We sell small first-person-view aircraft to hobby pilots who fly indoors and in gardens, and they keep asking for one that carries a current digital video unit.
We need a design for an 80 mm micro FPV quadcopter, measured motor to motor across the diagonal.

1. Volume is 800 a year. Parts and labour should stay under €150 each, without video unit and pack, with tooling spread over three years.
2. Ready to fly, it must fit a case pocket of 150 x 150 x 45 mm.
3. Ready to fly, it must weigh under 100 g.
4. It flies on the pack our customers own: two cells, 7.4 V, 450 mAh, 64 x 17.6 x 14.5 mm, 27 g, XT30 plug. The pack is changed by hand without tools, yet stays in against a 20 N pull. The craft's connector must bear 25 N of plugging force.
5. It carries the DJI O4 unit: a 30 mm square board with M2 holes on a 25.5 mm square, 9 V and 4 W, and a 13.4 x 12.4 mm camera of 3.1 g on a 50 mm cable. The camera must be isolated from motor vibration and its upward tilt set by hand, at least from 15 to 25 degrees.
6. Full thrust must be at least 2.5 times the weight, and a full pack must give 2.5 minutes of hover.
7. An upright wall met from any side must touch the frame before it touches a blade.
8. A hard landing puts 20 N upward on any one point on which the craft stands. Nothing may break.
9. Owners fit their own spares: motors on three M1.4 screws on a 6.6 mm circle, propellers on a plain 1.5 mm shaft, pulled off by hand.
10. Settings are changed through a USB-C socket, reached without tools.
11. It is used dry, in air up to 40 °C.

# The design

I start at the weight limit. A 100 g craft asks 0.1 x 9.81 / 4 = 0.245 N of each rotor in hover, and 2.5 times the weight asks 0.61 N. I design for 0.7 N a rotor and load the frame with 1 N at each motor. The other loads are 25 N at the battery connector and 20 N upward at one foot.

**Where the pack can lie**

An 80 mm diagonal puts the motors 56.6 mm apart, at 28.3 mm from both centre lines. With 45 mm propellers the discs reach in to 28.3 - 22.5 = 5.8 mm from the long centre line. The pack is 8.8 mm to each side, so it cannot share a level with the blades.

With motors standing on the plate, bell and propeller take 13.2 mm and the pack must lie above them. With the boards under a plate whose top is at 23 mm, that makes 23 + 13.2 + 14.5 = 51 mm, over the 45 mm pocket. Turned upside down, the same layout puts the soft cells nearest the ground. So I hang the motors under the plate, with the propellers below them, and lay the pack on top. The strap over it, once stretched, ends at 40.6 mm.

The boards then hang between the discs. Along the diagonals the blade tips pass 40 - 22.5 = 17.5 mm from the centre. A 30 mm board set square to the craft has its rounded corners at about 20 mm and would be hit. Turned 45 degrees, it shows its flats to the rotors, 15 mm from the centre, and clears the tips by 2.5 mm. A 50 mm propeller would come in to 15 mm and leave the board no gap at all, so 45 mm it is.

The turn also puts the board holes on the centre lines, at 18 mm. The two side screws can therefore run from the guards through everything down to the tray, and the rear one also holds the tail board.

**Keeping walls off the blades**

Four moulded ducts would do it, but they need a large mould for 800 craft a year. A flat plate on each side needs none, and can do the same if it slopes. At 30 degrees it starts beside the top of the pack and comes down to blade height, where its outer bar passes 1.5 mm outside the tips. Its two outer corners carry the feet. Fore and aft the guards reach past the discs, by 3 mm at the tail, where it is tightest.

Main plate and guards are 2 mm glass-epoxy sheet, FR4, routed. Carbon would be lighter and stiffer, but it costs more, and it conducts, while both antennas are taped against the guards.

The plate holds each motor on a 4.3 mm and a 2.2 mm strut that meet at its pad, so a sideways knock pushes and pulls them more than it bends them. If the wide one carried the thrust alone, 1 N x 29.8 mm over 2.87 mm³ is 10 MPa, which is little.

The foot is the hard case. Square to the guard, 20 N becomes 17.3 N on a 40 mm lever. The rear rail, 2.6 mm wide, and the 4 mm rib together have 4.4 mm³, so about 160 MPa if they share fully. The rail alone would see 400 MPa, about what the laminate bears. The truth lies between, so this needs a test. Moments over a guard's three screws put about 120 N of pull on the middle one, or 58 MPa over the 2.07 mm² stress area of an M2 thread. Square to the guard, that puts 1.5 N m on the top rail and outer bar beside the rib: 440 MPa on their 3.4 mm³, so by this sum the guard breaks.

**Motors and propellers**

At 14,000 rpm per volt the winding gives 0.68 mN m an ampere, so 4.8 mN m at 7 A. I estimate that the propeller takes this at 44,000 rpm and lifts 0.7 N. Thrust and torque both follow speed squared, so hover at 100 g needs 4.8 x 0.245 / 0.7 = 1.7 mN m, or 2.5 A, under the 4 A that I allow for long running. Even if the pack had to supply all of that current, four motors and the video unit would draw about 10.4 A, and 27 A-minutes would last 2.6 minutes.

The stator is 11 mm across: six stamped sheets of 0.35 mm, nine teeth, inside twelve magnets with a 0.15 mm gap. At 44,000 rpm the field alternates at 4.4 kHz. Thinner sheet would run cooler, but needs more blanks and handling. A craft uses 24 sheets, 19,200 a year, enough for a die.

The aluminium base holds two 1.5 x 4 x 2 mm ball bearings. Thrust pushes the rotor up, so a collar on the shaft bears on the lower inner ring, and the load goes through the outer rings and their spacer to a lip in the base. The thrust also seats the propeller against the bell. Three crush ribs in its bore only have to turn it and keep it on. I expect them to hold about 25 N, which a hand can pull.

**Pack, camera and boards**

The pack slides from the tail through a moulded TPU loop that is 0.7 mm lower than the pack. The stretch grips it, by my estimate against 25 N, with no buckle. Screw heads under its way lie 0.1 mm below the deck.

The camera snaps into a cage that tilts 10 degrees each way about 20, clamped by side screws. Its carrier sits on three silicone dampers. The USB socket isn't in the model yet. It is to stand upright on the flight board and end 0.3 mm below the deck, in a window that opens when the pack is out.

The battery socket lies under the tail on its own board, whose three M2 screws take the plugging force. Motor leads run twisted under the wide struts, about 6 mm above the blades, to lands under the flight board. The camera cable has a slack loop and a printed eye that keeps it from the propellers. The video lead is slack enough to lower the video board.

**What gets a tool**

Propellers, strap and feet are moulded: the first are wearing parts, the others must stretch. Two foot shapes serve four corners, since each fits the opposite corner after half a turn. The supports, camera parts, cable eye and tray are nylon powder prints, with no tools to pay for.

Assembly starts with nuts and motors on the plate, then dampers, front support, tail board and camera. Strap and guards follow, then the flight board, soldered from below, the video board and the tray. Propellers and pack come last. To change a motor, the owner takes off four tray nuts, lowers the video board, cuts the strut tape, unsolders three leads and undoes three screws.

**Check against the brief**

- Cost: not costed. Parts, labour and tooling over 2,400 craft must be priced before release. Glass sheet, untooled prints, the shared foot shapes and flat guards serve it.
- Pocket: met, about 130 mm long with leads and full camera tilt, 132 mm wide over the free receiver antenna (119 mm over the feet), 41 mm high.
- Mass: I budget 77 g. Glass plates and 1.1 mm blades may bring it to 88 g. Under 100 g either way, to be weighed.
- Pack: changed by hand, met. The 20 N hold and the 25 N plugging force are to be tested.
- Video unit: it fits, the 9 V rail is laid out for 5.4 W against 4 W, and the tilt runs from 10 to 30 degrees, met. Isolation, and tilting by hand against the spring washers, to be tested.
- Thrust: 2.8 / 0.98 = 2.9 times the weight at 100 g, and hover 2.6 minutes. Both rest on the propeller estimate and are to be tested.
- Wall before blade: met with the craft level, with 3 mm at the tail. Leaning away by over 18 degrees, missed at the tail: the guard's edge, 9 mm above the tips, falls behind them and must reach further aft.
- 20 N at a foot: missed by the sum beside the rib, so the 2.4 mm top rail must be wider. Then to be tested, as is whether the bar then bends into its 1.5 mm gap.
- Spares: 6.6 mm screw circle and plain 1.5 mm shaft met. Pull-off force to be tested.
- USB-C: not shown until the socket is drawn and a plug tried in the window.
- Dry use to 40 °C: the motors are open and the tray has windows. Temperatures to be tested.

Some weak spots stay open. At 20 degrees of tilt the lens barrel stands 1.3 mm ahead of the guards, and at 30 degrees 2.6 mm, so it meets a wall first; the guards must reach further forward. There is no fuse or switch; pulling the plug is the only isolation, and the buyer must still be asked about that. Full throttle could draw 9 A a motor, so firmware outside this design must hold the pack to 28 A, under the connector's 30 A peak.

design.py (build123d, millimetres) builds the pieces and their assembly, and ends with product, the parts list, where each made piece names the folder of its shop programs. Its other words: bodies: what moves as one, the first standing still; joins: how the copies of a body hold; joints: a tree, each at 0 in the pose drawn; holds_by: the pair that keeps a setting, or hand, or load; stops: copies that meet at the end of a range; cables: drawn only; order: each copy with the way it comes from, and how far; show: about six seconds of the product at work; in_place: wound, tied or threaded where it sits; yearly: how many are made in a year; spec: the ratings, loads, sizes and flows of such a product; drives: what moves each axis; balances: it walks, flies, swims or balances. Part 1 of 2:

FILE: design.py
"""An 80 mm pusher quadcopter with two sloping guards. The nose points to -x, the left side to -y."""

from functools import cache
from math import atan2, ceil, cos, degrees, radians, sin, sqrt, tan

from build123d import *


# Rotors
WHEELBASE = 80
ARM = WHEELBASE / 2 / sqrt(2)
# name: side along x, side along y, hand (1 turns anticlockwise seen from above), heading of the first blade
ROTORS = {
    "front left": (-1, -1, -1, -29),
    "rear left": (1, -1, 1, 53),
    "rear right": (1, 1, -1, 50),
    "front right": (-1, 1, 1, -30),
}

# Main plate
PLATE_T = 2
PLATE_Z = 21
DECK_Z = PLATE_Z + PLATE_T
CORNER_R = 0.8
STACK_PITCH = 25.5  # the whoop board pattern: 25.5 mm square, M2
STACK_R = STACK_PITCH / sqrt(2)
STACK_HOLES = [(-STACK_R, 0), (STACK_R, 0), (0, -STACK_R), (0, STACK_R)]
WIDE_STRUT, THIN_STRUT = 4.3, 2.2
STRUT_ROOT_Y = 19
NOSE_STRUT_END, TAIL_STRUT_END = (-51, 15.6), (47, 14.5)
TAIL_X = 51
SPINE = [(-53, 10), (-53, 15.6), (-51.8, 17.2), (-49.3, 17.2), (-46, 12.5), (-30, 11.7), (-12, 9.9), (-6, 9.9), (-4, 14), (-4, 19), (4, 19), (4, 14), (6, 9.7),
         (12, 9.7), (17, 8.5), (43, 8.5), (45.5, 11.5), (45.5, 15), (43.5, 17.8), (TAIL_X, 17.8), (TAIL_X, 0), (-33, 0), (-33, 8), (-35, 9.8)]
# Half outlines of the windows between the rails
WINDOWS = [[(-25.5, 9), (-21, 8.6)], [(-15, 8.1), (-2.5, 7.5)], [(2.5, 7.5), (12, 7.5), (15, 6.7)], [(21, 6.3), (45, 6.3), (46, 6.9), (49, 6.9), (49, 4.1), (46.8, 3.6)]]
PAD_LOBE_R, PAD_WAIST_R, PAD_HOLE = 2.2, 4, 3.4
M14_CLEAR, M16_CLEAR, M2_CLEAR = 1.5, 1.8, 2.2
FRONT_SCREW, MID_SCREW, REAR_SCREW = (-28.3, 8.5), (0, STACK_R), (48.7, 15.4)
TAIL_SCREWS = [(48.4, -9.6), (48.4, 9.6)]
NUT_HOLE, PRESS_NUTS = 3, [STACK_HOLES[0], *STACK_HOLES[2:]]  # for press-in and solder nuts
# Pegs place the front support and the strap, and a notch in the tail's edge each rear support
PEG_HOLE, PEG_D, PEG_L, FRONT_PEG_Y, STRAP_PEG_Y = 1.5, 1.3, 1.5, 5.5, 11.5
TAIL_NOTCH_Y, TAIL_NOTCH_D = 13.3, 1.7
# The screws in the pack's way lie below the deck
SUNK_HOLES = {NUT_HOLE: STACK_HOLES[:1], M2_CLEAR: [STACK_HOLES[1], *TAIL_SCREWS]}
M16_HEAD, M2_HEAD, HEAD_SUNK = 3, 3.8, 0.1  # countersunk heads, and how far they lie under the rim of their seats
SUNK_Z = DECK_Z - HEAD_SUNK

# Guards: x, distance down the slope from the ridge, corner radius
GUARD_T = 2
SLOPE = 30
RIDGE_Z = 41.5
RAIL_S, NOTCH_S, BAR_MIDDLE_S = 15, 16.7, 59.9
FOOT_CORNER = (42.3, 66.9)
RIB_W = 4
GUARD_OUTLINE = [(-50.5, 12, 1.5), (-34, 12, 1), (-30.8, 7.1, 1), (-26, 7.1, 1.2), (-24.3, RAIL_S, 1.5), (-4.8, RAIL_S, 1), (-3.5, NOTCH_S, 0.8), (3.5, NOTCH_S, 0.8),
                 (4.8, RAIL_S, 1), (50.5, RAIL_S, 2), (53.8, 18, 2), (53.8, 44.5, 3), (*FOOT_CORNER, 3), (0, BAR_MIDDLE_S, 15), (-FOOT_CORNER[0], FOOT_CORNER[1], 3), (-54.5, 43, 3), (-56, 21.5, 2)]
RIB_SIDE = [(RIB_W / 2, 57.5, 3.5), (RIB_W / 2, 33, 5), (3.6, 25, 5), (3.7, 22.5, 2), (7.8, 17.4, 3)]
WINDOW_CORNER = (40.8, 63.9, 6)
REAR_WINDOW = [(43.2, 17.4, 1), (43.5, 19.8, 1), (49.5, 24.6, 1.5), (51.2, 24.9, 0.8), (51.2, 43.6, 3), WINDOW_CORNER, *RIB_SIDE]
FRONT_WINDOW = [(-31.8, 16.8, 1), (-33, 15.3, 1), (-47, 15.3, 1), (-51.5, 26, 2), (-51.5, 42.8, 3), *[(-x, s, r) for x, s, r in (WINDOW_CORNER, *RIB_SIDE)]]
# The upright screws have conical seats, which leave 0.9 of the plate and press it square on its supports
HEAD_PROUD = 0.2  # the top of a head over the guard, on the screw's axis
KEYHOLE_UP, KEYHOLE_DOWN, SEAT_PILOT = 0.4, 2.2, 1
# place, head diameter, slot width
GUARD_SEATS = [(FRONT_SCREW, M16_HEAD, M16_CLEAR), (MID_SCREW, M2_HEAD, M2_CLEAR), (REAR_SCREW, M2_HEAD, M2_CLEAR)]

# Fittings
WALL = 1.2
STRAP_W, STRAP_WALL, STRAP_TOP, STRAP_ROOT_Z, WING_Y = 6, 0.9, 39.9, 25.5, 21.3
STRAP_STRETCH = 0.7  # the empty loop is this much lower than the pack, which its grip alone holds, against a pull of about 25 N
FRONT_SUPPORT = [(-24.9, 0), (-24.9, 4.5), (-25.8, 5.4), (-25.8, 11.2), (-31.3, 11.2), (-31.3, 5.6), (-29, 4.6), (-27, 2.5), (-27, 0)]
FRONT_SUPPORT_TOP = 35.4
REAR_SUPPORT_X, REAR_SUPPORT_Y, REAR_LIP = (45.3, 52.5), (12.3, 18.5), 2.4
M16_PILOT, M14_PILOT = 1.3, 1.1
PLAY = 0.2  # round what slides into a printed fitting
FOOT_CENTRE, FOOT_R, FOOT_SKIN = (40.2, 64.2), 4.3, 1
FOOT_HOOK, FOOT_BARB, FOOT_SCALLOP_R = 4.85, 0.6, 5
FOOT_IN = 244  # a foot is pushed on along the line that halves the guard's corner
LEG_T, LEG_Y = 2, (56.2, 57.8)
TRAY_Z, TRAY_RIM_Z, TRAY_POST_Z, TRAY_POST_D = 4, 7.2, 9.3, 5.6
SLEEVE_D, SLEEVE_L, SLEEVE_HEAD_D, SLEEVE_HEAD_H, SLEEVE_SUNK = 3, 4, 4, 0.7, 1  # the nuts that hold the tray, sunk into its underside
GUIDE_Z, GUIDE_H, GUIDE_EYE = 12.9, 3, 3.7
GUIDE_COLLAR_H = 1.6  # the collar passes under the parts on the flight board

# Camera
DAMPERS = [(-49.7, -13), (-49.7, 13), (-30.4, 0)]
DAMPER_NECK, DAMPER_BALL, EAR_R = 2.6, 4.8, 2.8
EAR_Z, EAR_T = 25.6, 1.4
CHEEK_Y, CHEEK_T = 7.7, 1.4
CHEEK = [(-52, 27, 0.5), (-46.5, 27, 0.5), (-45.5, 29.5, 0.8), (-33, 29.5, 1), (-32.4, EAR_Z, 0.3), (-35, EAR_Z, 0.5), (-36.8, 23.6, 1), (-42.5, 23.4, 1.5), (-46.2, 16, 2), (-46.6, 10, 2), (-50.6, 10, 2.2), (-52.3, 15, 3)]
CHEEK_EYE = (-48.6, 12)
WEB_X, WEB_T, WEB_H, GUSSET = -34.2, 1.8, 3.7, 2.8
PIVOT = (-44.7, 25.2)
TILT, TILT_RANGE = 20, 10
LOCK_R, LOCK_ANGLE = 3.6, 40
CAMERA_W, CAMERA_H, CAMERA_DROP = 13.4, 12.4, 7.7  # DJI O4 camera
CAMERA_FACE, CAMERA_BACK, LENS_FRONT, LENS_D = -0.5, 4.2, -9, 9.4
BARB, BARB_L, BARB_W, SPRING_WASHER_T = 0.35, 0.7, 4, 0.2

# Motor, measured down from its mounting face
MOTOR_PCD = 6.6  # the whoop motor pattern: 3 x M1.4 on 6.6
MOTOR_HOLE_START = 60
BASE_T, BASE_LOBE_R, BASE_WAIST_R, NECK_D, TUBE_D, LIP_D, LIP_T = 1.6, 1.45, 12, 5.1, 4.8, 3.3, 0.4
BEARING_D, BEARING_W, SHAFT_D = 4, 2, 1.5  # 681X bearings
BEARING_SEAT = BEARING_D + 0.02  # bonded: a press fit would pinch such small balls
STATOR_D, STATOR_TOP, TEETH = 11, -3.4, 9
LAMINA_T, LAMINAS = 0.35, 6
YOKE_D, TOOTH_W, SHOE_R, SLOT_GAP = 6.4, 1, 4.95, 0.8
TUBE_END = -5.9
STACK_H = LAMINAS * LAMINA_T
COAT_T, COIL_BUILD = 0.1, 0.5  # epoxy on the teeth, and two layers of wire on that
BELL_D, BELL_BORE, BELL_TOP, BELL_H = 13.8, 12.5, -2.9, 3.4  # the flux ring carries the magnets' field at under 1.7 T
CAP_Z = BELL_TOP - BELL_H
SPIGOT_H, SPIGOT_BORE, SPOKES, SPOKE_W, SPOKE_T, CAP_HUB_D, CAP_H = 0.6, 11.4, 6, 1.3, 0.7, 4.6, 1.7
SPOKE_ROOT_R, CAP_LEAD_IN = 1, 0.2
COMB_H, COMB_W = 1.2, 0.75  # teeth on the spigot, between which the magnets seat
POLES, MAGNET_H, MAGNET_ARC, AIR_GAP = 12, 2.5, 22, 0.15
WASHER_T, CLIP_T, GROOVE_D, END_FLOAT = 0.4, 0.3, 1.2, 0.05
COLLAR_D = 2.2  # the shaft is pressed in until this meets the cap; it bears on the lower inner ring
SHAFT_TOP, SHAFT_END = 1.2, -12.8
KNURL_D, KNURL_ROOT, KNURL_TEETH = 1.59, 1.52, 12  # only inside the cap
GLUE = 0.04
VOLTS, MOTOR_AMPS, PEAK_AMPS = 7.4, 4, 7
TORQUE_PER_AMP = 0.00068  # N m/A of a 14000 rpm/V winding
LOADED_RPM = 60000  # the motor gives its peak torque up to this speed; the propeller takes that torque at about 44000 rpm, for 0.7 N

# Propeller
PROP_D, BLADES = 45, 3
HUB_D, HUB_H, PROP_BORE = 4.9, 5.2, 1.56
CRUSH_RIB_R, CRUSH_BORE = 0.3, 1.46  # three ribs in the upper half of the bore hold the plain shaft with about 25 N
PROP_Z = CAP_Z - CAP_H - HUB_H / 2
# radius, leading edge, trailing edge, blade angle (a pitch of 38 on the outer half), height of the chord's middle
BLADE = [(1.4, 1.6, -1.4, 42, -0.1), (4.5, 3.4, -1.9, 35, -0.1), (8, 4.9, -2.4, 29, -0.1), (12, 5.6, -2.7, 25, -0.2), (16, 5.3, -2.9, 21, -0.3), (19.5, 4.3, -3, 17.5, -0.45),
         (22.3, 2.7, -3, 15.5, -0.6)]
BLADE_T = 1.1
# The aerofoil: share of the chord behind the leading edge, share of the thickness
AEROFOIL = [(0, 0.3), (0.03, 0.72), (0.1, 0.98), (0.3, 1), (0.6, 1), (0.8, 1), (0.9, 0.92), (1, 0.3)]
CAMBER = 0.04

# Boards
BOARD_SIDE, BOARD_EAR_R, GROMMET_NECK, GROMMET_D = 30, 2.7, 3, 4.2
FLIGHT_T, FLIGHT_Z = 1.2, 16
VIDEO_T, VIDEO_Z, SHIELD_H = 1, 10.5, 2.2
BOARD_TURN = 45
NUT_H, NUT_FLATS = 1.6, 4
ROUND_NUT_D, SOLDER_NUT_H, PRESS_NUT_H, PRESS_NUT_SHANK = 4, 1.2, 2, 0.9
PAD_ROW = 13.7  # wire pads along the flight board's edges, all soldered from below
PHASE_PITCH = 5.4
BATTERY_PADS = {"+": (8.8, -13.3), "-": (13.3, -8.8)}
TAIL_PADS = {"LED": (-2.7, -PAD_ROW), "BUZZ": (2.7, -PAD_ROW), "+5V": (PAD_ROW, -2.7), "AMPS": (PAD_ROW, 2.7)}
# JST SH, six ways at 1.0, for the video lead: the sockets' mouths on the flight and the video board, as x, y and turn
SH_W, SH_DEPTH, SH_H, SH_PLUG_W, SH_PLUG_IN, SH_PLUG_OUT = 8, 4.25, 2.9, 7, 3, 2
FLIGHT_SOCKET, VIDEO_SOCKET = (-14.25, 0, -90), (0, -13, 0)
AERIAL_SOCKET, AERIAL_SOCKET_H = (-11.9, -7.7), 1.25  # U.FL
USB_X, USB_H = 7.7, 5.5  # upright USB-C socket, which ends under the deck and is reached from above when the pack is out
REAR_T = 0.8
REAR_Z = PLATE_Z - REAR_T
# Half outline, and the window behind the socket's legs
REAR_BOARD = [(15.2, 0), (15.2, 2.5), (22, 8.5), (36.5, 8.5), (36.5, 12), (51.3, 12), (51.3, 0)]
REAR_BOARD_WINDOW = (41.3, 46, 4)  # from x, to x, width
BOARD_SCREWS = [STACK_HOLES[1], *TAIL_SCREWS]
LEAD_PAD = (39.2, 8.4)
SIGNAL_PADS = {"LED": (22.3, -4.8), "BUZZ": (22.3, -3.3), "+5V": (22.3, 3.3), "AMPS": (22.3, 4.8)}
BUZZER_X, BUZZER_D, BUZZER_H, BUZZER_PINS = 28.8, 9, 5.3, 4
# Amass XT30PW-M, lying under the board with its mouth to the tail; places along it count from its legs
XT30_X, XT30_W, XT30_T, XT30_PINS, XT30_HOLE = 37.6, 9.9, 5.2, 5, 1.9
XT30_BACK, XT30_MOUTH, XT30_DEPTH = 4.1, 13.1, 5.7
ANCHOR_X, ANCHOR_PITCH, ANCHOR_HOLE = 10, 11, 1
XT30_Z, PLUG_L, CUP_L, CUP_D = REAR_Z - XT30_T / 2, 5.5, 2.2, 2.6
SHRINK_L, SHRINK_T = 5, 0.25  # the sleeves over the plug's solder cups
WIRE_HOLE, PIN_HOLE, LEAD_HOLE = 0.5, 0.9, 1.6

# Pack, aerial and tapes
PACK_L, PACK_W, PACK_H, PACK_R = 64, 17.6, 14.5, 2
PACK_X, PACK_Z = FRONT_SUPPORT[0][0], DECK_Z + WALL
AERIAL_D, AERIAL_X, AERIAL_S = 3.2, -1.6, (43.5, 69.5)
TAPE_T, TAPE_W, LEAD_D, COAX_D, POWER_LEAD_D, WIRE_D = 0.15, 7.6, 0.8, 0.9, 1.7, 0.6
TWIST_R, TWIST_PITCH = 0.48, 12  # the three leads of a motor
RIB_TAPES = (33.4, 45.9)
STRUT_TAPE = 14.5


def polar(radius, angle):
    return radius * cos(radians(angle)), radius * sin(radians(angle))


def guard_top(y):
    return RIDGE_Z - abs(y) * tan(radians(SLOPE))


def guard_under(y):
    return guard_top(y) - GUARD_T / cos(radians(SLOPE))


def head_z(screw):
    return guard_top(screw[1]) + HEAD_PROUD


def both_halves(half):
    """A closed outline from its half on +y, which starts and ends on the centre line."""
    return [*half[1:-1], *[(x, -y) for x, y in half[-2:0:-1]]]


def rounded(corners):
    """A face through corners (x, y, radius)."""
    with BuildSketch() as sketch:
        with BuildLine():
            FilletPolyline(*[c[:2] for c in corners], radius=[c[2] for c in corners], close=True)
        make_face()
    face = sketch.face()
    return face if face.normal_at().Z > 0 else -face


def polygon(points):
    face = Face(Wire.make_polygon(points))
    return face if face.normal_at().Z > 0 else -face


def inside_corners(face):
    """The corners of a flat face that a cutter leaves round."""
    found = []
    for corner in face.vertices():
        ring = [Vector(corner) + Vector(*polar(0.05, a + 1)) for a in range(0, 360, 10)]
        if sum(face.is_inside(p) for p in ring) > 19:
            found.append(corner)
    return found


def cutter_corners(face, radius):
    """A flat face with the radius that a cutter leaves in each inside corner."""
    outline = face.outer_wire().offset_2d(radius).offset_2d(-radius)
    return Face(outline, [window.offset_2d(-radius).offset_2d(radius) for window in face.inner_wires()])


def trefoil(lobe_r, waist_r):
    """Three lobes round the motor screws, joined by hollow arcs."""
    pitch_r = MOTOR_PCD / 2
    reach = pitch_r / 2 + sqrt((lobe_r + waist_r) ** 2 - 0.75 * pitch_r**2)
    touch = lambda lobe, waist: Vector(polar(pitch_r, lobe)) + (Vector(polar(reach, waist)) - Vector(polar(pitch_r, lobe))).normalized() * lobe_r
    with BuildSketch() as sketch:
        with BuildLine():
            for a in range(MOTOR_HOLE_START, 360, 120):
                ThreePointArc(touch(a, a - 60), polar(pitch_r + lobe_r, a), touch(a, a + 60))
                ThreePointArc(touch(a, a + 60), polar(reach - waist_r, a + 60), touch(a + 120, a + 60))
        make_face()
    return sketch.face()


def motor_place(sx, sy):
    """A motor's mounting face, with its x along the wide strut."""
    heading = degrees(atan2(sy * (STRUT_ROOT_Y - ARM), -sx * ARM))
    return Location((sx * ARM, sy * ARM, PLATE_Z), (0, 0, heading))


def guard_place(side):
    """The top face of the guard on that side of y, with the origin on the ridge."""
    return Location((0, 0, RIDGE_Z), (-side * SLOPE, 0, 0))


def guard_sole(side):
    """The same on its underside."""
    return guard_place(side) * Pos(0, 0, -GUARD_T)


def seat_place(side, screw):
    """The rim of a screw's seat in that guard, with z along the screw."""
    return guard_sole(side).inverse() * Pos(screw[0], side * screw[1], head_z(screw) + HEAD_SUNK)


MOTORS = [motor_place(sx, sy) for sx, sy, _, _ in ROTORS.values()]
MOTOR_HOLES = [polar(MOTOR_PCD / 2, MOTOR_HOLE_START + 120 * k) for k in range(3)]
CAMERA = Location((PIVOT[0], 0, PIVOT[1]), (0, TILT, 0))
STACK = Rot(0, 0, BOARD_TURN)
PLATE_HOLES = {
    M14_CLEAR: [tuple((m * Pos(h)).position)[:2] for m in MOTORS for h in MOTOR_HOLES],
    M16_CLEAR: [(FRONT_SCREW[0], s * FRONT_SCREW[1]) for s in (-1, 1)],
    M2_CLEAR: [(REAR_SCREW[0], s * REAR_SCREW[1]) for s in (-1, 1)],
    NUT_HOLE: STACK_HOLES[2:],
    DAMPER_NECK: DAMPERS,
    PAD_HOLE: [tuple(m.position)[:2] for m in MOTORS],
}
PEG_HOLES = [(x, s * y) for x, y in ((FRONT_SCREW[0], FRONT_PEG_Y), (0, STRAP_PEG_Y)) for s in (-1, 1)]


# Plates

@cache
def plate_outline():
    with BuildSketch() as sketch:
        add(polygon(SPINE))
        add(polygon([(x, -y) for x, y in SPINE]))
        for (sx, sy, _, _), motor in zip(ROTORS.values(), MOTORS):
            pad = Vector(sx * ARM, sy * ARM)
            tip = NOSE_STRUT_END if sx < 0 else TAIL_STRUT_END
            for end, width in ((Vector(0, sy * STRUT_ROOT_Y), WIDE_STRUT), (Vector(tip[0], sy * tip[1]), THIN_STRUT)):
                with Locations((pad + end) / 2):
                    Rectangle((end - pad).length, width, rotation=degrees(atan2((end - pad).Y, (end - pad).X)))
            with Locations(Pos(0, 0, -PLATE_Z) * motor):
                add(trefoil(PAD_LOBE_R, PAD_WAIST_R))
        for half in WINDOWS:
            add(polygon([*half, *[(x, -y) for x, y in reversed(half)]]), mode=Mode.SUBTRACT)
        with Locations((TAIL_X, -TAIL_NOTCH_Y), (TAIL_X, TAIL_NOTCH_Y)):
            Circle(TAIL_NOTCH_D / 2, mode=Mode.SUBTRACT)
    return cutter_corners(sketch.face(), CORNER_R)


def make_main_plate():
    with BuildPart() as plate:
        extrude(plate_outline(), PLATE_T, dir=(0, 0, 1))
        with BuildSketch():
            for diameter, places in [*PLATE_HOLES.items(), (PEG_HOLE, PEG_HOLES)]:
                with Locations(places):
                    Circle(diameter / 2)
        extrude(amount=PLATE_T, mode=Mode.SUBTRACT)
        for diameter, places in SUNK_HOLES.items():
            with Locations([(x, y, PLATE_T) for x, y in places]):
                CounterSinkHole(diameter / 2, M2_HEAD / 2 + HEAD_SUNK, counter_sink_angle=90)
    return plate.part


def guard_outline(side):
    with BuildSketch() as sketch:
        add(rounded([(x, side * s, r) for x, s, r in GUARD_OUTLINE]))
        for window in (FRONT_WINDOW, REAR_WINDOW):
            add(rounded([(x, side * s, r) for x, s, r in window]), mode=Mode.SUBTRACT)
        for (x, y), _, width in GUARD_SEATS:
            with Locations((x, side * (y / cos(radians(SLOPE)) + (KEYHOLE_DOWN + KEYHOLE_UP) / 2))):
                SlotCenterToCenter(KEYHOLE_DOWN - KEYHOLE_UP, width, rotation=90, mode=Mode.SUBTRACT)
    return sketch.face()


def make_guard(side):
    with BuildPart() as guard:
        extrude(guard_outline(side), GUARD_T, dir=(0, 0, 1))
        for screw, head, _ in GUARD_SEATS:
            with Locations(seat_place(side, screw)):
                CounterSinkHole(SEAT_PILOT / 2, head / 2 + HEAD_SUNK, 2 * GUARD_T, counter_sink_angle=90)
    return guard.part


def make_guard_left():
    return make_guard(-1)


def make_guard_right():
    return make_guard(1)


# Fittings

def roof(side):
    """The underside of a guard, in the coordinates of a fitting that stands on the deck."""
    return Plane(Pos(0, 0, -DECK_Z) * guard_sole(side))


def peg(d):
    """Hangs from z = 0, with a lead-in."""
    return turned([(0, 0), (d / 2, 0), (d / 2, 0.3 - PEG_L), (d / 2 - 0.2, -PEG_L), (0, -PEG_L)])


def make_front_support():
    with BuildPart() as support:
        extrude(polygon([(x - FRONT_SCREW[0], y) for x, y in both_halves(FRONT_SUPPORT)]), FRONT_SUPPORT_TOP - DECK_Z)
        for side in (-1, 1):
            split(bisect_by=roof(side), keep=Keep.BOTTOM)
        with Locations((0, -FRONT_SCREW[1]), (0, FRONT_SCREW[1])):
            Hole(M16_PILOT / 2)
        with Locations((0, -FRONT_PEG_Y), (0, FRONT_PEG_Y)):
            add(peg(PEG_D))
    return support.part


def make_battery_strap():
    """A soft loop whose side walls stretch, between two wings that carry the guards and fill their notches."""
    notch = (NOTCH_S - 0.1) * cos(radians(SLOPE))
    step, outer = notch - GUARD_T * sin(radians(SLOPE)), PACK_W / 2 + STRAP_WALL
    half = [(0, STRAP_TOP), (0, DECK_Z), (WING_Y, DECK_Z), (WING_Y, guard_under(WING_Y)), (step, guard_under(step)), (notch, guard_top(notch)), (notch - WALL, guard_top(notch - WALL)),
            (step - WALL, guard_under(step - WALL)), (step - WALL, STRAP_ROOT_Z), (outer, STRAP_ROOT_Z), (outer, STRAP_TOP - 0.6), (outer - 0.6, STRAP_TOP)]
    with BuildPart() as strap:
        with BuildSketch(Plane.YZ) as section:
            add(polygon([(y, z - DECK_Z) for y, z in half]))
            fillet([corner for corner in section.vertices() if abs(corner.Y - STRAP_ROOT_Z + DECK_Z) < 0.01], 1)
            mirror(about=Plane.YZ)
            with Locations((0, PACK_Z - DECK_Z)):
                RectangleRounded(PACK_W, PACK_H - STRAP_STRETCH, PACK_R - 0.5, align=(Align.CENTER, Align.MIN), mode=Mode.SUBTRACT)
        extrude(amount=STRAP_W / 2, both=True)
        # Lead-in for the pack under the top bar, and the thumb notch in it
        roof_z = PACK_Z - DECK_Z + PACK_H - STRAP_STRETCH
        with BuildSketch(Plane.XZ):
            add(polygon([(-1, roof_z), (STRAP_W / 2, roof_z), (STRAP_W / 2, roof_z + STRAP_STRETCH + 0.3)]))
        extrude(amount=PACK_W / 2 - PACK_R + 0.5, both=True, mode=Mode.SUBTRACT)
        with BuildSketch(Plane.XY.offset(STRAP_TOP - DECK_Z)):
            add(polygon([(STRAP_W / 2, -8.6), (STRAP_W / 2, 8.6), (1.4, 6), (1.4, -6)]))
        extrude(amount=roof_z - PACK_R - STRAP_TOP + DECK_Z, mode=Mode.SUBTRACT)
        with Locations((0, -STACK_R), (0, STACK_R)):
            Hole(M2_CLEAR / 2)
        with Locations((0, -STRAP_PEG_Y), (0, STRAP_PEG_Y)):
            add(peg(PEG_HOLE))
    return strap.part


def make_rear_support(side):
    (x0, x1), (y0, y1) = REAR_SUPPORT_X, REAR_SUPPORT_Y
    with BuildPart() as support:
        with BuildSketch(Plane.XY.offset(-PLATE_T - REAR_LIP)):
            with Locations(((x0 + x1) / 2 - REAR_SCREW[0], side * (y0 + y1) / 2)):
                RectangleRounded(x1 - x0, y1 - y0, 0.5)
        extrude(amount=15)
        split(bisect_by=roof(side), keep=Keep.BOTTOM)
        # The jaw that takes the plate's corner, and the key for its notch
        with Locations((TAIL_X + PLAY - REAR_SCREW[0], side * REAR_SCREW[1])):
            Box(10, 10, PLATE_T + PLAY, align=(Align.MAX, Align.CENTER, Align.MAX), mode=Mode.SUBTRACT)
        with Locations((TAIL_X - REAR_SCREW[0], side * TAIL_NOTCH_Y)):
            Cylinder((TAIL_NOTCH_D - PLAY) / 2, PLATE_T + PLAY, align=(Align.CENTER, Align.CENTER, Align.MAX))
        with Locations((0, side * REAR_SCREW[1])):
            Hole(M2_CLEAR / 2)
        # The nut lies captive in the lip, shut in by the plate on which it bears
        with BuildSketch(Plane.XY.offset(-PLATE_T)):
            with Locations((0, side * REAR_SCREW[1])):
                RegularPolygon((NUT_FLATS + PLAY / 2) / 2, 6, major_radius=False)
        extrude(amount=-NUT_H, mode=Mode.SUBTRACT)
    return support.part


def make_rear_support_left():
    return make_rear_support(-1)


def make_rear_support_right():
    return make_rear_support(1)


def foot_hook(end):
    """From the guard's corner, in a foot's coordinates, with x the way that the corner goes out of the foot."""
    inward = polar(1, FOOT_IN)
    return Plane((end * (FOOT_CORNER[0] - FOOT_CENTRE[0]), FOOT_CORNER[1] - FOOT_CENTRE[1]), x_dir=(end * inward[0], inward[1]), z_dir=(0, 0, 1))


def foot_place(end):
    return guard_place(1) * Pos(end * FOOT_CENTRE[0], FOOT_CENTRE[1])


def foot_point(y, z):
    """A place over the floor, as y and z of a foot."""
    return tuple((foot_place(0).inverse() * Pos(0, y, z)).position)[1:]


def foot_pocket(end):
    with BuildPart() as pocket:
        with BuildSketch():
            with Locations((-end * FOOT_CENTRE[0], -FOOT_CENTRE[1])):
                add(rounded(GUARD_OUTLINE))
        extrude(amount=-GUARD_T)
    return pocket.part


def make_foot(end):
    """The foot of the right guard at its rear (1) or front (-1) end, about the guard's top face; turned half round, it fits the left guard's other end."""
    hook = foot_hook(end)
    with BuildPart() as foot:
        with BuildSketch(Plane.XY.offset(FOOT_SKIN)):
            Circle(FOOT_R)
        extrude(amount=-GUARD_T - 2 * FOOT_SKIN)
        chamfer(foot.edges().group_by(Axis.Z)[-1], 0.3)
        with Locations((0, 0, -GUARD_T - FOOT_SKIN)):
            Cone(1.8, FOOT_R, 1.6, align=(Align.CENTER, Align.CENTER, Align.MAX))
        with BuildSketch(Plane.YZ):
            add(polygon([foot_point(y, z) for y, z in [(LEG_Y[0], 0), (LEG_Y[1], 0), (LEG_Y[1] - 0.3, 5.3), (52.7, 7.4), (52.7, 5.3)]]))
        extrude(amount=LEG_T / 2, both=True)
        with BuildSketch(hook):
            with Locations((FOOT_HOOK + 1 + FOOT_SCALLOP_R, 0)):
                Circle(FOOT_SCALLOP_R)
        extrude(amount=8, both=True, mode=Mode.SUBTRACT)
        add(foot_pocket(end), mode=Mode.SUBTRACT)
        # The barb that drops behind the corner of the window; its back slopes, so that the foot pulls off again
        with BuildSketch(Plane(hook.origin, x_dir=hook.x_dir, z_dir=-hook.y_dir)):
            add(polygon([(FOOT_HOOK - 0.1, 0.2), (FOOT_HOOK + 0.15, -FOOT_BARB), (FOOT_HOOK + 0.35, -FOOT_BARB), (FOOT_HOOK + 0.95, 0), (FOOT_HOOK + 0.95, 0.2)]))
        extrude(amount=0.9, both=True)
    return foot.part


def make_foot_a():
    return make_foot(1)


def make_foot_b():
    return make_foot(-1)


def make_camera_carrier():
    """About the tilt axis."""
    px, pz = PIVOT
    outer = CHEEK_Y + CHEEK_T
    lock_path = Edge.make_three_point_arc(*[polar(LOCK_R, LOCK_ANGLE - TILT + k * TILT_RANGE) for k in (-1, 0, 1)])
    with BuildPart() as carrier:
        with BuildSketch(Plane.XZ.offset(CHEEK_Y)):
            add(rounded([(x - px, z - pz, r) for x, z, r in CHEEK]))
            Circle(M14_CLEAR / 2, mode=Mode.SUBTRACT)
            with Locations((CHEEK_EYE[0] - px, CHEEK_EYE[1] - pz)):
                Circle(0.8, mode=Mode.SUBTRACT)
            SlotArc(lock_path, M14_CLEAR, mode=Mode.SUBTRACT)
        extrude(amount=CHEEK_T)
        mirror(about=Plane.XZ)
        with BuildSketch(Plane.XY.offset(EAR_Z - pz)):
            for x, y in DAMPERS[:2]:
                with Locations((x - px, y / abs(y) * (abs(y) + outer - 0.5) / 2)):
                    Rectangle(4.2, abs(y) - outer + 0.5)
            add(polygon([(x - px, y) for x, y in both_halves([(-30.4, 0), (-30.4, 2.5), (-32.6, 5), (-32.6, 8.5), (-35, 8.5), (-35, 0)])]))
            with Locations([(x - px, y) for x, y in DAMPERS]):
                Circle(EAR_R)
                Circle(DAMPER_NECK / 2, mode=Mode.SUBTRACT)
        extrude(amount=EAR_T)
        # The web that ties the cheeks together, with a gusset at each
        front, back = -WEB_T / 2, WEB_T / 2
        web = [(back, 0), (back, CHEEK_Y), (front - GUSSET, CHEEK_Y), (front, CHEEK_Y - GUSSET), (front, 0)]
        with BuildSketch(Plane.XY.offset(EAR_Z - pz)):
            add(polygon([(x + WEB_X - px, y) for x, y in both_halves(web)]))
        extrude(amount=WEB_H)
    return carrier.part


def make_camera_cage():
    """About the tilt axis; the lens looks along -x."""
    lock = polar(LOCK_R, LOCK_ANGLE)
    front, bottom = CAMERA_FACE - 1, -CAMERA_DROP - CAMERA_H / 2 - 0.9
    with BuildPart() as cage:
        with BuildSketch(Plane.XZ):
            add(rounded([(front, bottom, 0.5), (CAMERA_BACK, bottom, 0.3), (CAMERA_BACK, lock[1] + 1.5, 1.2), (lock[0] - 1, lock[1] + 1.5, 1), (front, 1.2, 1)]))
        extrude(amount=CHEEK_Y, both=True)
        with BuildSketch(Plane.YZ.offset(CAMERA_FACE)):
            with Locations((0, -CAMERA_DROP)):
                RectangleRounded(CAMERA_W + PLAY / 2, CAMERA_H + PLAY / 2, 1)
        extrude(amount=6, mode=Mode.SUBTRACT)
        # A barb on each side wall drops behind the camera's body
        barb = [(CAMERA_BACK, CAMERA_W / 2 - BARB), (CAMERA_BACK + BARB_L, CAMERA_W / 2 + PLAY / 4), (CAMERA_BACK + BARB_L, CHEEK_Y), (CAMERA_BACK, CHEEK_Y)]
        with BuildSketch(Plane.XY.offset(-CAMERA_DROP)):
            add(polygon(barb))
            mirror(about=Plane.XZ)
        extrude(amount=BARB_W / 2, both=True)
        with BuildSketch(Plane.YZ):
            with Locations((0, -CAMERA_DROP)):
                Circle(LENS_D / 2 + 0.5)
        extrude(amount=-3, mode=Mode.SUBTRACT)
        for side in (-1, 1):
            with BuildSketch(Plane.XZ.offset(side * CHEEK_Y)):
                with Locations((0, 0), lock):
                    Circle(M14_PILOT / 2)
            extrude(amount=-side * 4.5, mode=Mode.SUBTRACT)
    return cage.part


def make_coax_guide():
    """A collar on the front grommet, with a slit eye that keeps the camera cable out of the propellers."""
    with BuildPart() as guide:
        with BuildSketch():
            Circle(GROMMET_D / 2 + 0.9)
            Circle(GROMMET_D / 2 - 0.25, mode=Mode.SUBTRACT)
        extrude(amount=GUIDE_COLLAR_H)
        with BuildSketch():
            with Locations((-3.8, 1)):
                RectangleRounded(3.4, 8.4, 0.8)
        extrude(amount=GUIDE_H)
        with BuildSketch(Plane.YZ):
            with Locations((GUIDE_EYE, GUIDE_H / 2)):
                Circle(0.7)
                Rectangle(3, 0.8, align=(Align.MIN, Align.CENTER))
        extrude(amount=-8, mode=Mode.SUBTRACT)
    return guide.part


def make_video_tray():
    side = STACK_PITCH + TRAY_POST_D
    with BuildPart() as tray:
        with BuildSketch():
            RectangleRounded(side - 0.2, side - 0.2, TRAY_POST_D / 2)
        extrude(amount=TRAY_RIM_Z - TRAY_Z)
        chamfer(tray.edges().group_by(Axis.Z)[0], 0.6)
        with BuildSketch(Plane.XY.offset(1)):
            RectangleRounded(side - 2 * WALL, side - 2 * WALL, 2)
        extrude(amount=5, mode=Mode.SUBTRACT)
        # Cooling windows
        with BuildSketch():
            with GridLocations(4.8, 0, 4, 1):
                SlotOverall(24, 3.4, rotation=90)
        extrude(amount=1, mode=Mode.SUBTRACT)
        with GridLocations(STACK_PITCH, STACK_PITCH, 2, 2):
            Cylinder(TRAY_POST_D / 2, TRAY_POST_Z - TRAY_Z, align=(Align.CENTER, Align.CENTER, Align.MIN))
            with Locations((0, 0, TRAY_POST_Z - TRAY_Z)):
                Hole((SLEEVE_D + PLAY) / 2)
            Cylinder((SLEEVE_HEAD_D + PLAY) / 2, SLEEVE_SUNK, align=(Align.CENTER, Align.CENTER, Align.MIN), mode=Mode.SUBTRACT)
    return tray.part


# Motor

def turned(profile):
    """A solid of revolution about z through points (radius, z)."""
    with BuildPart() as part:
        with BuildSketch(Plane.XZ):
            add(polygon(profile))
        revolve(axis=Axis.Z)
    return part.part


def ring(outer, bore, z0, z1):
    return turned([(bore / 2, z0), (outer / 2, z0), (outer / 2, z1), (bore / 2, z1)])


def make_motor_base():
    with BuildPart() as base:
        extrude(trefoil(BASE_LOBE_R, BASE_WAIST_R), BASE_T, dir=(0, 0, -1))
        with BuildSketch(Plane.XZ):
            add(polygon([(0, -BASE_T), (NECK_D / 2, -BASE_T), (NECK_D / 2, STATOR_TOP), (TUBE_D / 2, STATOR_TOP), (TUBE_D / 2, TUBE_END + 0.1), (TUBE_D / 2 - 0.1, TUBE_END), (0, TUBE_END)]))
        revolve(axis=Axis.Z)
        with BuildSketch(Plane.XZ):
            add(polygon([(0, 0), (LIP_D / 2, 0), (LIP_D / 2, -LIP_T), (BEARING_SEAT / 2, -LIP_T), (BEARING_SEAT / 2, TUBE_END + 0.1), (BEARING_SEAT / 2 + 0.1, TUBE_END), (0, TUBE_END)]))
        revolve(axis=Axis.Z, mode=Mode.SUBTRACT)
        with Locations(MOTOR_HOLES):
            Hole(0.7, BASE_T)
    return base.part


def stator_slot():
    """The slot between two teeth, on +x."""
    half = 180 / TEETH
    flank = lambda r: polar(r, half - degrees(atan2(TOOTH_W / 2, sqrt(r * r - TOOTH_W**2 / 4))))
    upper = [flank(YOKE_D / 2), flank(SHOE_R), (SHOE_R + 0.1, SLOT_GAP / 2), (STATOR_D / 2 + 0.2, SLOT_GAP / 2)]
    return [*upper, *[(x, -y) for x, y in reversed(upper)]]


def stator_outline():
    with BuildSketch() as sketch:
        Circle(STATOR_D / 2)
        Circle((TUBE_D + GLUE) / 2, mode=Mode.SUBTRACT)
        with PolarLocations(0, TEETH):
            add(polygon(stator_slot()), mode=Mode.SUBTRACT)
    return sketch.face()


def make_lamination():
    with BuildPart() as lamination:
        extrude(stator_outline(), LAMINA_T, dir=(0, 0, 1))
    return lamination.part


def make_stator_coat():
    """About the middle of the stack, which is lined up by a blade in one slot while it is coated. Bore, shoulder and pole faces stay bare."""
    with BuildPart() as coat:
        with BuildSketch():
            Circle(STATOR_D / 2 - COAT_T)
            Circle(NECK_D / 2 + COAT_T, mode=Mode.SUBTRACT)
            with PolarLocations(0, TEETH):
                add(Face(polygon(stator_slot()).outer_wire().offset_2d(-COAT_T, Kind.INTERSECTION)), mode=Mode.SUBTRACT)
        extrude(amount=STACK_H / 2 + COAT_T, both=True)
        extrude(stator_outline(), STACK_H / 2, both=True, mode=Mode.SUBTRACT)
    return coat.part


def make_winding():
    """Nine coils and their crossovers, about the middle of the stack."""
    wide, high = TOOTH_W + 2 * COAT_T, STACK_H + 2 * COAT_T
    with BuildPart() as coil:
        with BuildSketch(Plane.YZ.offset(YOKE_D / 2 + COAT_T)):
            RectangleRounded(wide + 2 * COIL_BUILD, high + 2 * COIL_BUILD, 0.8)
        extrude(amount=1.4)
        fillet(coil.edges().group_by(Axis.X)[-1], 0.3)
        with BuildSketch(Plane.YZ):
            Rectangle(wide, high)
        extrude(amount=STATOR_D, mode=Mode.SUBTRACT)
    with BuildPart() as winding:
        with PolarLocations(0, TEETH, start_angle=180 / TEETH):
            add(coil.part)
        add(ring(YOKE_D + 0.6, NECK_D + 0.3, high / 2 + 0.05, high / 2 + 0.35))
    return winding.part


def make_flux_ring():
    outer, bore = BELL_D / 2, BELL_BORE / 2
    return turned([(bore, 0), (outer, 0), (outer, BELL_H - 0.1), (outer - 0.1, BELL_H), (bore, BELL_H)])


def cap_window():
    """The gap between two spokes, on +x and open outward."""
    half = 180 / SPOKES
    apex = SPOKE_W / 2 / sin(radians(half))
    reach = polar(BELL_D / 2 + 1, half)
    return rounded([(apex + 0.2, 0, SPOKE_ROOT_R), (apex + 0.2 + reach[0], -reach[1], 1), (apex + 0.2 + reach[0], reach[1], 1)])


def make_bell_cap():
    """z = 0 is the shoulder under the flux ring."""
    spigot, shaft, top = (BELL_BORE - GLUE) / 2, SHAFT_D / 2, SPIGOT_H + COMB_H
    with BuildPart() as cap:
        with BuildSketch(Plane.XZ):
            add(polygon([(shaft, -CAP_LEAD_IN), (shaft + CAP_LEAD_IN, 0), (SPIGOT_BORE / 2, 0), (SPIGOT_BORE / 2, top), (spigot - CAP_LEAD_IN, top), (spigot, top - CAP_LEAD_IN), (spigot, 0),
                         (BELL_D / 2, 0), (BELL_D / 2, -SPOKE_T), (CAP_HUB_D / 2, -SPOKE_T), (CAP_HUB_D / 2, -CAP_H), (shaft, -CAP_H)]))
        revolve(axis=Axis.Z)
        with BuildSketch():
            with PolarLocations(0, SPOKES):
                add(cap_window())
        extrude(amount=-CAP_H, mode=Mode.SUBTRACT)
        with BuildSketch(Plane.XY.offset(SPIGOT_H)):
            Circle(BELL_D / 2)
            with PolarLocations(spigot, POLES, start_angle=180 / POLES):
                Rectangle(2, COMB_W, mode=Mode.SUBTRACT)
        extrude(amount=COMB_H, mode=Mode.SUBTRACT)
    return cap.part


def make_magnet():
    inner, outer = STATOR_D / 2 + AIR_GAP, (BELL_BORE - GLUE) / 2
    with BuildPart() as magnet:
        with BuildSketch(Plane.XZ):
            with Locations(((inner + outer) / 2, 0)):
                Rectangle(outer - inner, MAGNET_H)
        revolve(axis=Axis.Z, revolution_arc=MAGNET_ARC)
    return magnet.part


def make_motor_shaft():
    r, groove, collar, flank = SHAFT_D / 2, GROOVE_D / 2, COLLAR_D / 2, CLIP_T + END_FLOAT
    with BuildPart() as shaft:
        add(turned([(0, SHAFT_TOP), (r - 0.15, SHAFT_TOP), (r, SHAFT_TOP - 0.15), (r, flank), (groove, flank), (groove, 0), (r, 0), (r, TUBE_END), (collar, TUBE_END), (collar, CAP_Z),
                    (r, CAP_Z), (r, SHAFT_END + 0.3), (r - 0.2, SHAFT_END), (0, SHAFT_END)]))
        with BuildSketch(Plane.XY.offset(CAP_Z - CAP_LEAD_IN)):
            Circle(KNURL_ROOT / 2)
            with PolarLocations(0, KNURL_TEETH):
                add(polygon([(KNURL_D / 2, 0), polar(r, 8), polar(r, -8)]))
        extrude(amount=2 * CAP_LEAD_IN - CAP_H)
    return shaft.part


def make_shaft_clip():
    with BuildPart() as clip:
        with BuildSketch():
            Circle(1.45)
            Circle(GROOVE_D / 2, mode=Mode.SUBTRACT)
            add(polygon([(0, -0.52), (0.6, -0.52), (1.6, -1), (1.6, 1), (0.6, 0.52), (0, 0.52)]), mode=Mode.SUBTRACT)
        extrude(amount=CLIP_T)
    return clip.part


def camber_line(row, hand, past=0.0):
    """The parabola in the middle of a blade section, from the leading edge; past runs it on beyond both edges."""
    radius, lead, trail, angle, height = row
    chord = lead - trail
    reach = 1 + 2 * past / chord
    crown = CAMBER * chord
    ends = height + crown * (1 - reach**2)
    rise = reach * chord / 2 * tan(radians(angle))
    return Edge.make_bezier((radius, hand * (lead + past), ends + rise), (radius, hand * (lead + trail) / 2, height + crown * (1 + reach**2)), (radius, hand * (trail - past), ends - rise))


def blade_section(row, hand):
    camber, half = camber_line(row, hand), BLADE_T / 2 / cos(radians(row[3]))
    upper, lower = ([camber @ along + (0, 0, way * half * thick) for along, thick in AEROFOIL] for way in (1, -1))
    return Face(Wire([Edge.make_spline(upper), Edge.make_line(upper[-1], lower[-1]), Edge.make_spline(lower[::-1]), Edge.make_line(lower[0], upper[0])]))


def make_propeller(hand):
    """About the middle of the hub; the leading edge is the higher one, so the thrust is upward."""
    draft = HUB_H / 2 * tan(radians(1))
    with BuildPart() as blade:
        loft([blade_section(row, hand) for row in BLADE])
    with BuildPart() as propeller:
        add(turned([(0, -HUB_H / 2), (HUB_D / 2 - draft, -HUB_H / 2), (HUB_D / 2, 0), (HUB_D / 2 - draft, HUB_H / 2), (0, HUB_H / 2)]), rotation=(0, 0, 60))
        with PolarLocations(0, BLADES):
            add(blade.part)
        Hole(PROP_BORE / 2)
        with PolarLocations(CRUSH_BORE / 2 - 0.01 + CRUSH_RIB_R, BLADES):
            Cylinder(CRUSH_RIB_R, HUB_H / 2, align=(Align.CENTER, Align.CENTER, Align.MIN))
        Hole(CRUSH_BORE / 2)
        with Locations((0, 0, HUB_H / 2)):
            Cone(PROP_BORE / 2 - 0.1, PROP_BORE / 2 + 0.15, 0.4, align=(Align.CENTER, Align.CENTER, Align.MAX), mode=Mode.SUBTRACT)
    return propeller.part


def make_propeller_ccw():
    return make_propeller(1)


def make_propeller_cw():
    return make_propeller(-1)


# Boards

PHASE_PADS = [tuple((Rot(0, 0, 90 * k) * Pos((n - 1) * PHASE_PITCH, -PAD_ROW)).position)[:2] for k in range(4) for n in range(3)]


def flight_outline():
    with BuildSketch() as sketch:
        RectangleRounded(BOARD_SIDE, BOARD_SIDE, 3)
        with GridLocations(STACK_PITCH, STACK_PITCH, 2, 2):
            Circle(BOARD_EAR_R)
        fillet(inside_corners(sketch.face()), 1)
    return sketch.face()


def make_flight_board():
    with BuildPart() as board:
        extrude(flight_outline(), FLIGHT_T)
        with GridLocations(STACK_PITCH, STACK_PITCH, 2, 2):
            Hole(GROMMET_NECK / 2)
    return board.part


def rear_outline():
    start, end, width = REAR_BOARD_WINDOW
    with BuildSketch() as sketch:
        add(rounded([(x - STACK_R, y, 1.8 if abs(y) > 10 else 1) for x, y in both_halves(REAR_BOARD)]))
        with Locations(((start + end) / 2 - STACK_R, 0)):
            RectangleRounded(end - start, width, 0.6, mode=Mode.SUBTRACT)
    return sketch.face()


def make_rear_board():
    """About the rear stack screw."""
    with BuildPart() as board:
        extrude(rear_outline(), REAR_T, dir=(0, 0, 1))
        with Locations([(x - STACK_R, y) for x, y in BOARD_SCREWS]):
            Hole(NUT_HOLE / 2)
        for x, pitch, hole in ((BUZZER_X, BUZZER_PINS, PIN_HOLE), (XT30_X, XT30_PINS, XT30_HOLE), (XT30_X + ANCHOR_X, ANCHOR_PITCH, ANCHOR_HOLE)):
            with Locations((x - STACK_R, -pitch / 2), (x - STACK_R, pitch / 2)):
                Hole(hole / 2)
    return board.part


# Bought parts

def make_video_board():
    with BuildPart() as board:
        with BuildSketch():
            RectangleRounded(BOARD_SIDE, BOARD_SIDE, 2.2)
            with GridLocations(STACK_PITCH, STACK_PITCH, 2, 2):
                Circle(GROMMET_NECK / 2, mode=Mode.SUBTRACT)
        extrude(amount=VIDEO_T)
    return board.part


def make_video_shield():
    with BuildPart() as shield:
        with BuildSketch():
            RectangleRounded(27, 18.5, 1)
            RectangleRounded(18.5, 27, 1)
        extrude(amount=SHIELD_H)
        chamfer(shield.edges().group_by(Axis.Z)[-1], 0.3)
        with Locations(VIDEO_SOCKET[:2]):
            Box(SH_W + 1, 2 * SH_DEPTH + 1, 2 * SHIELD_H, mode=Mode.SUBTRACT)
    return shield.part


def video_plug_section(play):
    """Across the plug's nose: a rib at each lower corner keys it."""
    half = SH_PLUG_W / 2 + play
    right = [(half, 0.4), (half, 1.2), (half - 0.5, 1.2), (half - 0.5, SH_H - 0.5)]
    return polygon([*right, *[(-x, z) for x, z in reversed(right)]])


def make_video_socket():
    """The mouth is at y = 0 and looks along -y."""
    with BuildPart() as socket:
        Box(SH_W, SH_DEPTH, SH_H, align=(Align.CENTER, Align.MIN, Align.MIN))
        extrude(Plane.XZ * video_plug_section(0), SH_PLUG_IN, dir=(0, 1, 0), mode=Mode.SUBTRACT)
    return socket.part


def make_video_plug():
    """About the mouth of its socket."""
    with BuildPart() as plug:
        extrude(Plane.XZ * video_plug_section(0.01), SH_PLUG_IN - 0.1, dir=(0, 1, 0))
        with Locations((0, 0, SH_H)):
            Box(SH_PLUG_W + 1, SH_PLUG_OUT, SH_H - 0.1, align=(Align.CENTER, Align.MAX, Align.MAX))
    return plug.part

def make_camera():
    with BuildPart() as camera:
        with BuildSketch(Plane.YZ.offset(CAMERA_FACE)):
            RectangleRounded(CAMERA_W, CAMERA_H, 1)
        extrude(amount=CAMERA_BACK - CAMERA_FACE)
        for start, thick, width, height in ((CAMERA_BACK, 0.8, 10, 9), (CAMERA_BACK + 0.8, 0.8, CAMERA_W - 1, CAMERA_H)):
            with BuildSketch(Plane.YZ.offset(start)):
                RectangleRounded(width, height, 0.8)
            extrude(amount=thick)
        with BuildSketch():
            add(polygon([(CAMERA_FACE, 0), (CAMERA_FACE, LENS_D / 2 - 0.7), (-5, LENS_D / 2 - 0.7), (-5.7, LENS_D / 2), (LENS_FRONT + 0.3, LENS_D / 2), (LENS_FRONT, LENS_D / 2 - 0.3),
                         (LENS_FRONT, 3.6), (LENS_FRONT + 0.8, 3.6), (LENS_FRONT + 0.8, 0)]))
        revolve(axis=Axis.X)
    return camera.part


def make_lens():
    with BuildPart() as lens:
        with BuildSketch():
            with BuildLine():
                Polyline((LENS_FRONT - 0.2, 0), (LENS_FRONT + 0.8, 0), (LENS_FRONT + 0.8, 3.6), (LENS_FRONT + 0.5, 3.6))
                TangentArc((LENS_FRONT - 0.2, 0), (LENS_FRONT + 0.5, 3.6), tangent=(0, 1))
            make_face()
        revolve(axis=Axis.X)
    return lens.part


def make_damper():
    """z = 0 is the deck."""
    neck, ball, ear = DAMPER_NECK / 2, DAMPER_BALL / 2, EAR_Z - DECK_Z
    with BuildPart() as damper:
        with BuildSketch(Plane.XZ):
            with BuildLine():
                Polyline((1.8, 0), (neck, 0), (neck, -PLATE_T), (1.9, -PLATE_T), (1.6, -PLATE_T - 0.7), (0.7, -PLATE_T - 0.7), (0.7, ear + EAR_T + 1.3), (1.7, ear + EAR_T + 1.3),
                         (2.2, ear + EAR_T + 0.7), (2.2, ear + EAR_T), (neck, ear + EAR_T), (neck, ear), (1.8, ear))
                ThreePointArc((1.8, ear), (ball, ear / 2), (1.8, 0))
            make_face()
        revolve(axis=Axis.Z)
    return damper.part


def make_grommet(below, board, above):
    """z = 0 is the board's underside."""
    r, neck = GROMMET_D / 2, GROMMET_NECK / 2
    return turned([(1, -below), (r - 0.3, -below), (r, 0.3 - below), (r, 0), (neck, 0), (neck, board), (r, board), (r, board + above - 0.3), (r - 0.3, board + above), (1, board + above)])


def make_buzzer():
    with BuildPart() as buzzer:
        Cylinder(BUZZER_D / 2, BUZZER_H, align=(Align.CENTER, Align.CENTER, Align.MAX))
        fillet(buzzer.edges().group_by(Axis.Z)[0], 0.4)
        with Locations((0, 0, -BUZZER_H)):
            Cylinder(0.9, 2, mode=Mode.SUBTRACT)
        with Locations((0, -BUZZER_PINS / 2), (0, BUZZER_PINS / 2)):
            Cylinder(0.3, REAR_T + 1, align=(Align.CENTER, Align.CENTER, Align.MIN))
    return buzzer.part


def xt30_section(inset):
    """The keyed outline: square at the plus end, round at the minus end."""
    y, z = XT30_W / 2 - inset, XT30_T / 2 - inset
    return rounded([(-y, -z, 1 - inset), (y, -z, z - 0.1), (y, z, z - 0.1), (-y, z, 1 - inset)])


def make_battery_socket():
    """x = 0 at its legs, which are clipped 1.2 above the board."""
    tip = XT30_T / 2 + REAR_T + 1.2
    with BuildPart() as socket:
        with BuildSketch(Plane.YZ.offset(XT30_BACK)):
            add(xt30_section(0))
        extrude(amount=XT30_MOUTH - XT30_BACK)
        for side in (-1, 1):
            with Locations((ANCHOR_X, side * ANCHOR_PITCH / 2, 0)):
                Box(2, 1.4, XT30_T / 2, align=(Align.CENTER, Align.CENTER, Align.MIN))
                Cylinder(0.4, tip, align=(Align.CENTER, Align.CENTER, Align.MIN))
            with BuildLine() as leg:
                FilletPolyline((XT30_BACK + 0.3, side * XT30_PINS / 2, 0), (0, side * XT30_PINS / 2, 0), (0, side * XT30_PINS / 2, tip), radius=1.3)
            with BuildSketch(Plane(leg.line @ 0, z_dir=leg.line % 0)):
                Circle(0.8)
            sweep(path=leg.line)
        with BuildSketch(Plane.YZ.offset(XT30_MOUTH)):
            add(xt30_section(0.6))
            with GridLocations(XT30_PINS, 0, 2, 1):
                Circle(1, mode=Mode.SUBTRACT)
        extrude(amount=-XT30_DEPTH, mode=Mode.SUBTRACT)
    return socket.part


def make_battery_plug():
    """x = 0 is the socket's mouth."""
    with BuildPart() as plug:
        with BuildSketch(Plane.YZ):
            add(xt30_section(0))
        extrude(amount=PLUG_L)
        with BuildSketch(Plane.YZ):
            add(xt30_section(0.65))
            with GridLocations(XT30_PINS, 0, 2, 1):
                Circle(0.99, mode=Mode.SUBTRACT)
        extrude(amount=0.2 - XT30_DEPTH)
        with BuildSketch(Plane.YZ.offset(PLUG_L)):
            with GridLocations(XT30_PINS, 0, 2, 1):
                Circle(CUP_D / 2)
        extrude(amount=CUP_L)
    return plug.part


def make_shrink_sleeve():
    """Along z from the plug's back, shrunk over a solder cup and its lead."""
    inside = [(CUP_D / 2 - 0.01, 0), (CUP_D / 2 - 0.01, CUP_L), (POWER_LEAD_D / 2, CUP_L + 1), (POWER_LEAD_D / 2, SHRINK_L)]
    return turned([*inside, *[(r + SHRINK_T, z) for r, z in reversed(inside)]])


def make_balance_plug():
    """JST XH, three ways at 2.5; the wires enter at x = 0."""
    with BuildPart() as plug:
        Box(7.5, 9.8, 4, align=(Align.MIN, Align.CENTER, Align.CENTER))
        Box(1, 10.6, 4.8, align=(Align.MIN, Align.CENTER, Align.CENTER))
        with Locations([(7.5, 2.5 * k, 0) for k in (-1, 0, 1)]):
            Box(6, 1, 1, mode=Mode.SUBTRACT)
    return plug.part


def make_battery():
    with BuildPart() as pack:
        with BuildSketch(Plane.YZ):
            RectangleRounded(PACK_W, PACK_H, PACK_R)
        extrude(amount=PACK_L)
        fillet(pack.edges().group_by(Axis.X)[0] + pack.edges().group_by(Axis.X)[-1], 1.2)
    return pack.part


def make_video_aerial():
    with BuildPart() as aerial:
        Cylinder(AERIAL_D / 2, AERIAL_S[1] - AERIAL_S[0], align=(Align.CENTER, Align.CENTER, Align.MIN))
        fillet(aerial.edges().filter_by(GeomType.CIRCLE), 0.6)
    return aerial.part


def make_tape(width, wires):
    """A turn of tape along x round a bar whose top is z = 0, and round the wires (y, diameter) under it."""
    with BuildSketch() as bundle:
        Rectangle(width, GUARD_T, align=(Align.CENTER, Align.MAX))
        for y, d in wires:
            with Locations((y, -GUARD_T - d / 2)):
                RegularPolygon(d / 2, 8, major_radius=False, rotation=22.5)
        hull = Wire.make_convex_hull(bundle.edges())
    with BuildPart() as tape:
        with BuildSketch(Plane.YZ):
            add(Face(hull.offset_2d(TAPE_T), [hull]))
        extrude(amount=TAPE_W)
    return tape.part


def make_screw(d, length, head_d, head_h, key=None):
    """A socket screw for that hex key, or else one with a cross recess."""
    with BuildPart() as screw:
        Cylinder(head_d / 2, head_h, align=(Align.CENTER, Align.CENTER, Align.MIN))
        fillet(screw.edges().group_by(Axis.Z)[-1], min(0.2 if key else 0.5, 0.6 * head_h))
        Cylinder(d / 2, length, align=(Align.CENTER, Align.CENTER, Align.MAX))
        chamfer(screw.edges().group_by(Axis.Z)[0], 0.12 * d)
        with BuildSketch(Plane.XY.offset(head_h)):
            if key:
                RegularPolygon(key / 2, 6, major_radius=False)
            else:
                Rectangle(0.6 * head_d, 0.14 * head_d)
                Rectangle(0.14 * head_d, 0.6 * head_d)
        extrude(amount=-0.6 * head_h, mode=Mode.SUBTRACT)
    return screw.part


def make_countersunk_screw(d, length, head_d, key=None):
    """z = 0 is the top of the head, which has a socket for that hex key, or else a cross recess."""
    with BuildPart() as screw:
        add(turned([(0, 0), (head_d / 2, 0), (d / 2, (d - head_d) / 2), (d / 2, 0.2 - length), (d / 2 - 0.2, -length), (0, -length)]))
        with BuildSketch():
            if key:
                RegularPolygon(key / 2, 6, major_radius=False)
            else:
                Rectangle(0.5 * head_d, 0.13 * head_d)
                Rectangle(0.13 * head_d, 0.5 * head_d)
        extrude(amount=-0.35 * d, mode=Mode.SUBTRACT)
    return screw.part


def make_sleeve_nut():
    """z = 0 is the face that bears; the sleeve points up."""
    head, sleeve = SLEEVE_HEAD_D / 2, SLEEVE_D / 2
    with BuildPart() as nut:
        add(turned([(1, -SLEEVE_HEAD_H), (head - 0.2, -SLEEVE_HEAD_H), (head, 0.2 - SLEEVE_HEAD_H), (head, 0), (sleeve, 0), (sleeve, SLEEVE_L - 0.2), (sleeve - 0.2, SLEEVE_L), (1, SLEEVE_L)]))
        with Locations((0, 0, -SLEEVE_HEAD_H)):
            Box(5, 0.5, 0.8, mode=Mode.SUBTRACT)
    return nut.part


def make_round_nut(height, spigot_d, spigot_l):
    """z = 0 is the underside of the sheet in which the spigot stands."""
    r = spigot_d / 2
    return turned([(1, -height), (ROUND_NUT_D / 2, -height), (ROUND_NUT_D / 2, 0), (r, 0), (r, spigot_l - 0.2), (r - 0.2, spigot_l), (1, spigot_l)])


def make_nut(d, flats, height):
    with BuildPart() as nut:
        with BuildSketch():
            RegularPolygon(flats / 2, 6, major_radius=False)
            Circle(d / 2, mode=Mode.SUBTRACT)
        extrude(amount=height)
    return nut.part


STATOR_MID = STATOR_TOP - STACK_H / 2
BEARING_Z = (-LIP_T - BEARING_W, TUBE_END)
GROMMET_SEAM = VIDEO_Z + VIDEO_T + 1.2
BALANCE_PLUG = Location((62, 3, 33), (90, 0, 0))
FLIGHT_TOP, VIDEO_TOP = FLIGHT_Z + FLIGHT_T, VIDEO_Z + VIDEO_T
PLUG_BACK = XT30_X + XT30_MOUTH + PLUG_L
SOCKETS = [STACK * Location((x, y, z), (0, 0, turn)) for (x, y, turn), z in ((FLIGHT_SOCKET, FLIGHT_TOP), (VIDEO_SOCKET, VIDEO_TOP))]
SIDES = (-1, 1)


def rib_tape_place(side, start):
    return guard_place(side) * Pos(0, side * start) * Rot(0, 0, side * 90)


def bell_place(rotor):
    sx, sy, _, heading = rotor
    return Location((sx * ARM, sy * ARM, PLATE_Z), (0, 0, heading))


BELLS = [bell_place(rotor) for rotor in ROTORS.values()]
CAMERA_SCREWS = [CAMERA * Pos(x, side * (CHEEK_Y + CHEEK_T + SPRING_WASHER_T), z) * Rot(-side * 90, 0, 0) for x, z in ((0, 0), polar(LOCK_R, LOCK_ANGLE)) for side in SIDES]

if __name__ == "__main__":
    foot_a, foot_b, damper, shield = make_foot_a(), make_foot_b(), make_damper(), make_video_shield()
    base, lamination, winding, flux_ring, cap = make_motor_base(), make_lamination(), make_winding(), make_flux_ring(), make_bell_cap()
    coat, magnet, shaft, clip = make_stator_coat(), make_magnet(), make_motor_shaft(), make_shaft_clip()
    outer_ring, inner_ring = ring(BEARING_D, 2.7, 0, BEARING_W), ring(2.6, SHAFT_D, 0, BEARING_W)
    spacer, washer = ring(BEARING_D - 0.05, LIP_D, 0, BEARING_Z[0] - BEARING_Z[1] - BEARING_W), ring(2.4, SHAFT_D + 0.05, 0, WASHER_T)
    propeller_cw, propeller_ccw = make_propeller_cw(), make_propeller_ccw()
    flight_grommet = make_grommet(FLIGHT_Z - GROMMET_SEAM, FLIGHT_T, PLATE_Z - PRESS_NUT_H - FLIGHT_TOP)
    video_grommet = make_grommet(VIDEO_Z - TRAY_POST_Z, VIDEO_T, GROMMET_SEAM - VIDEO_Z - VIDEO_T)
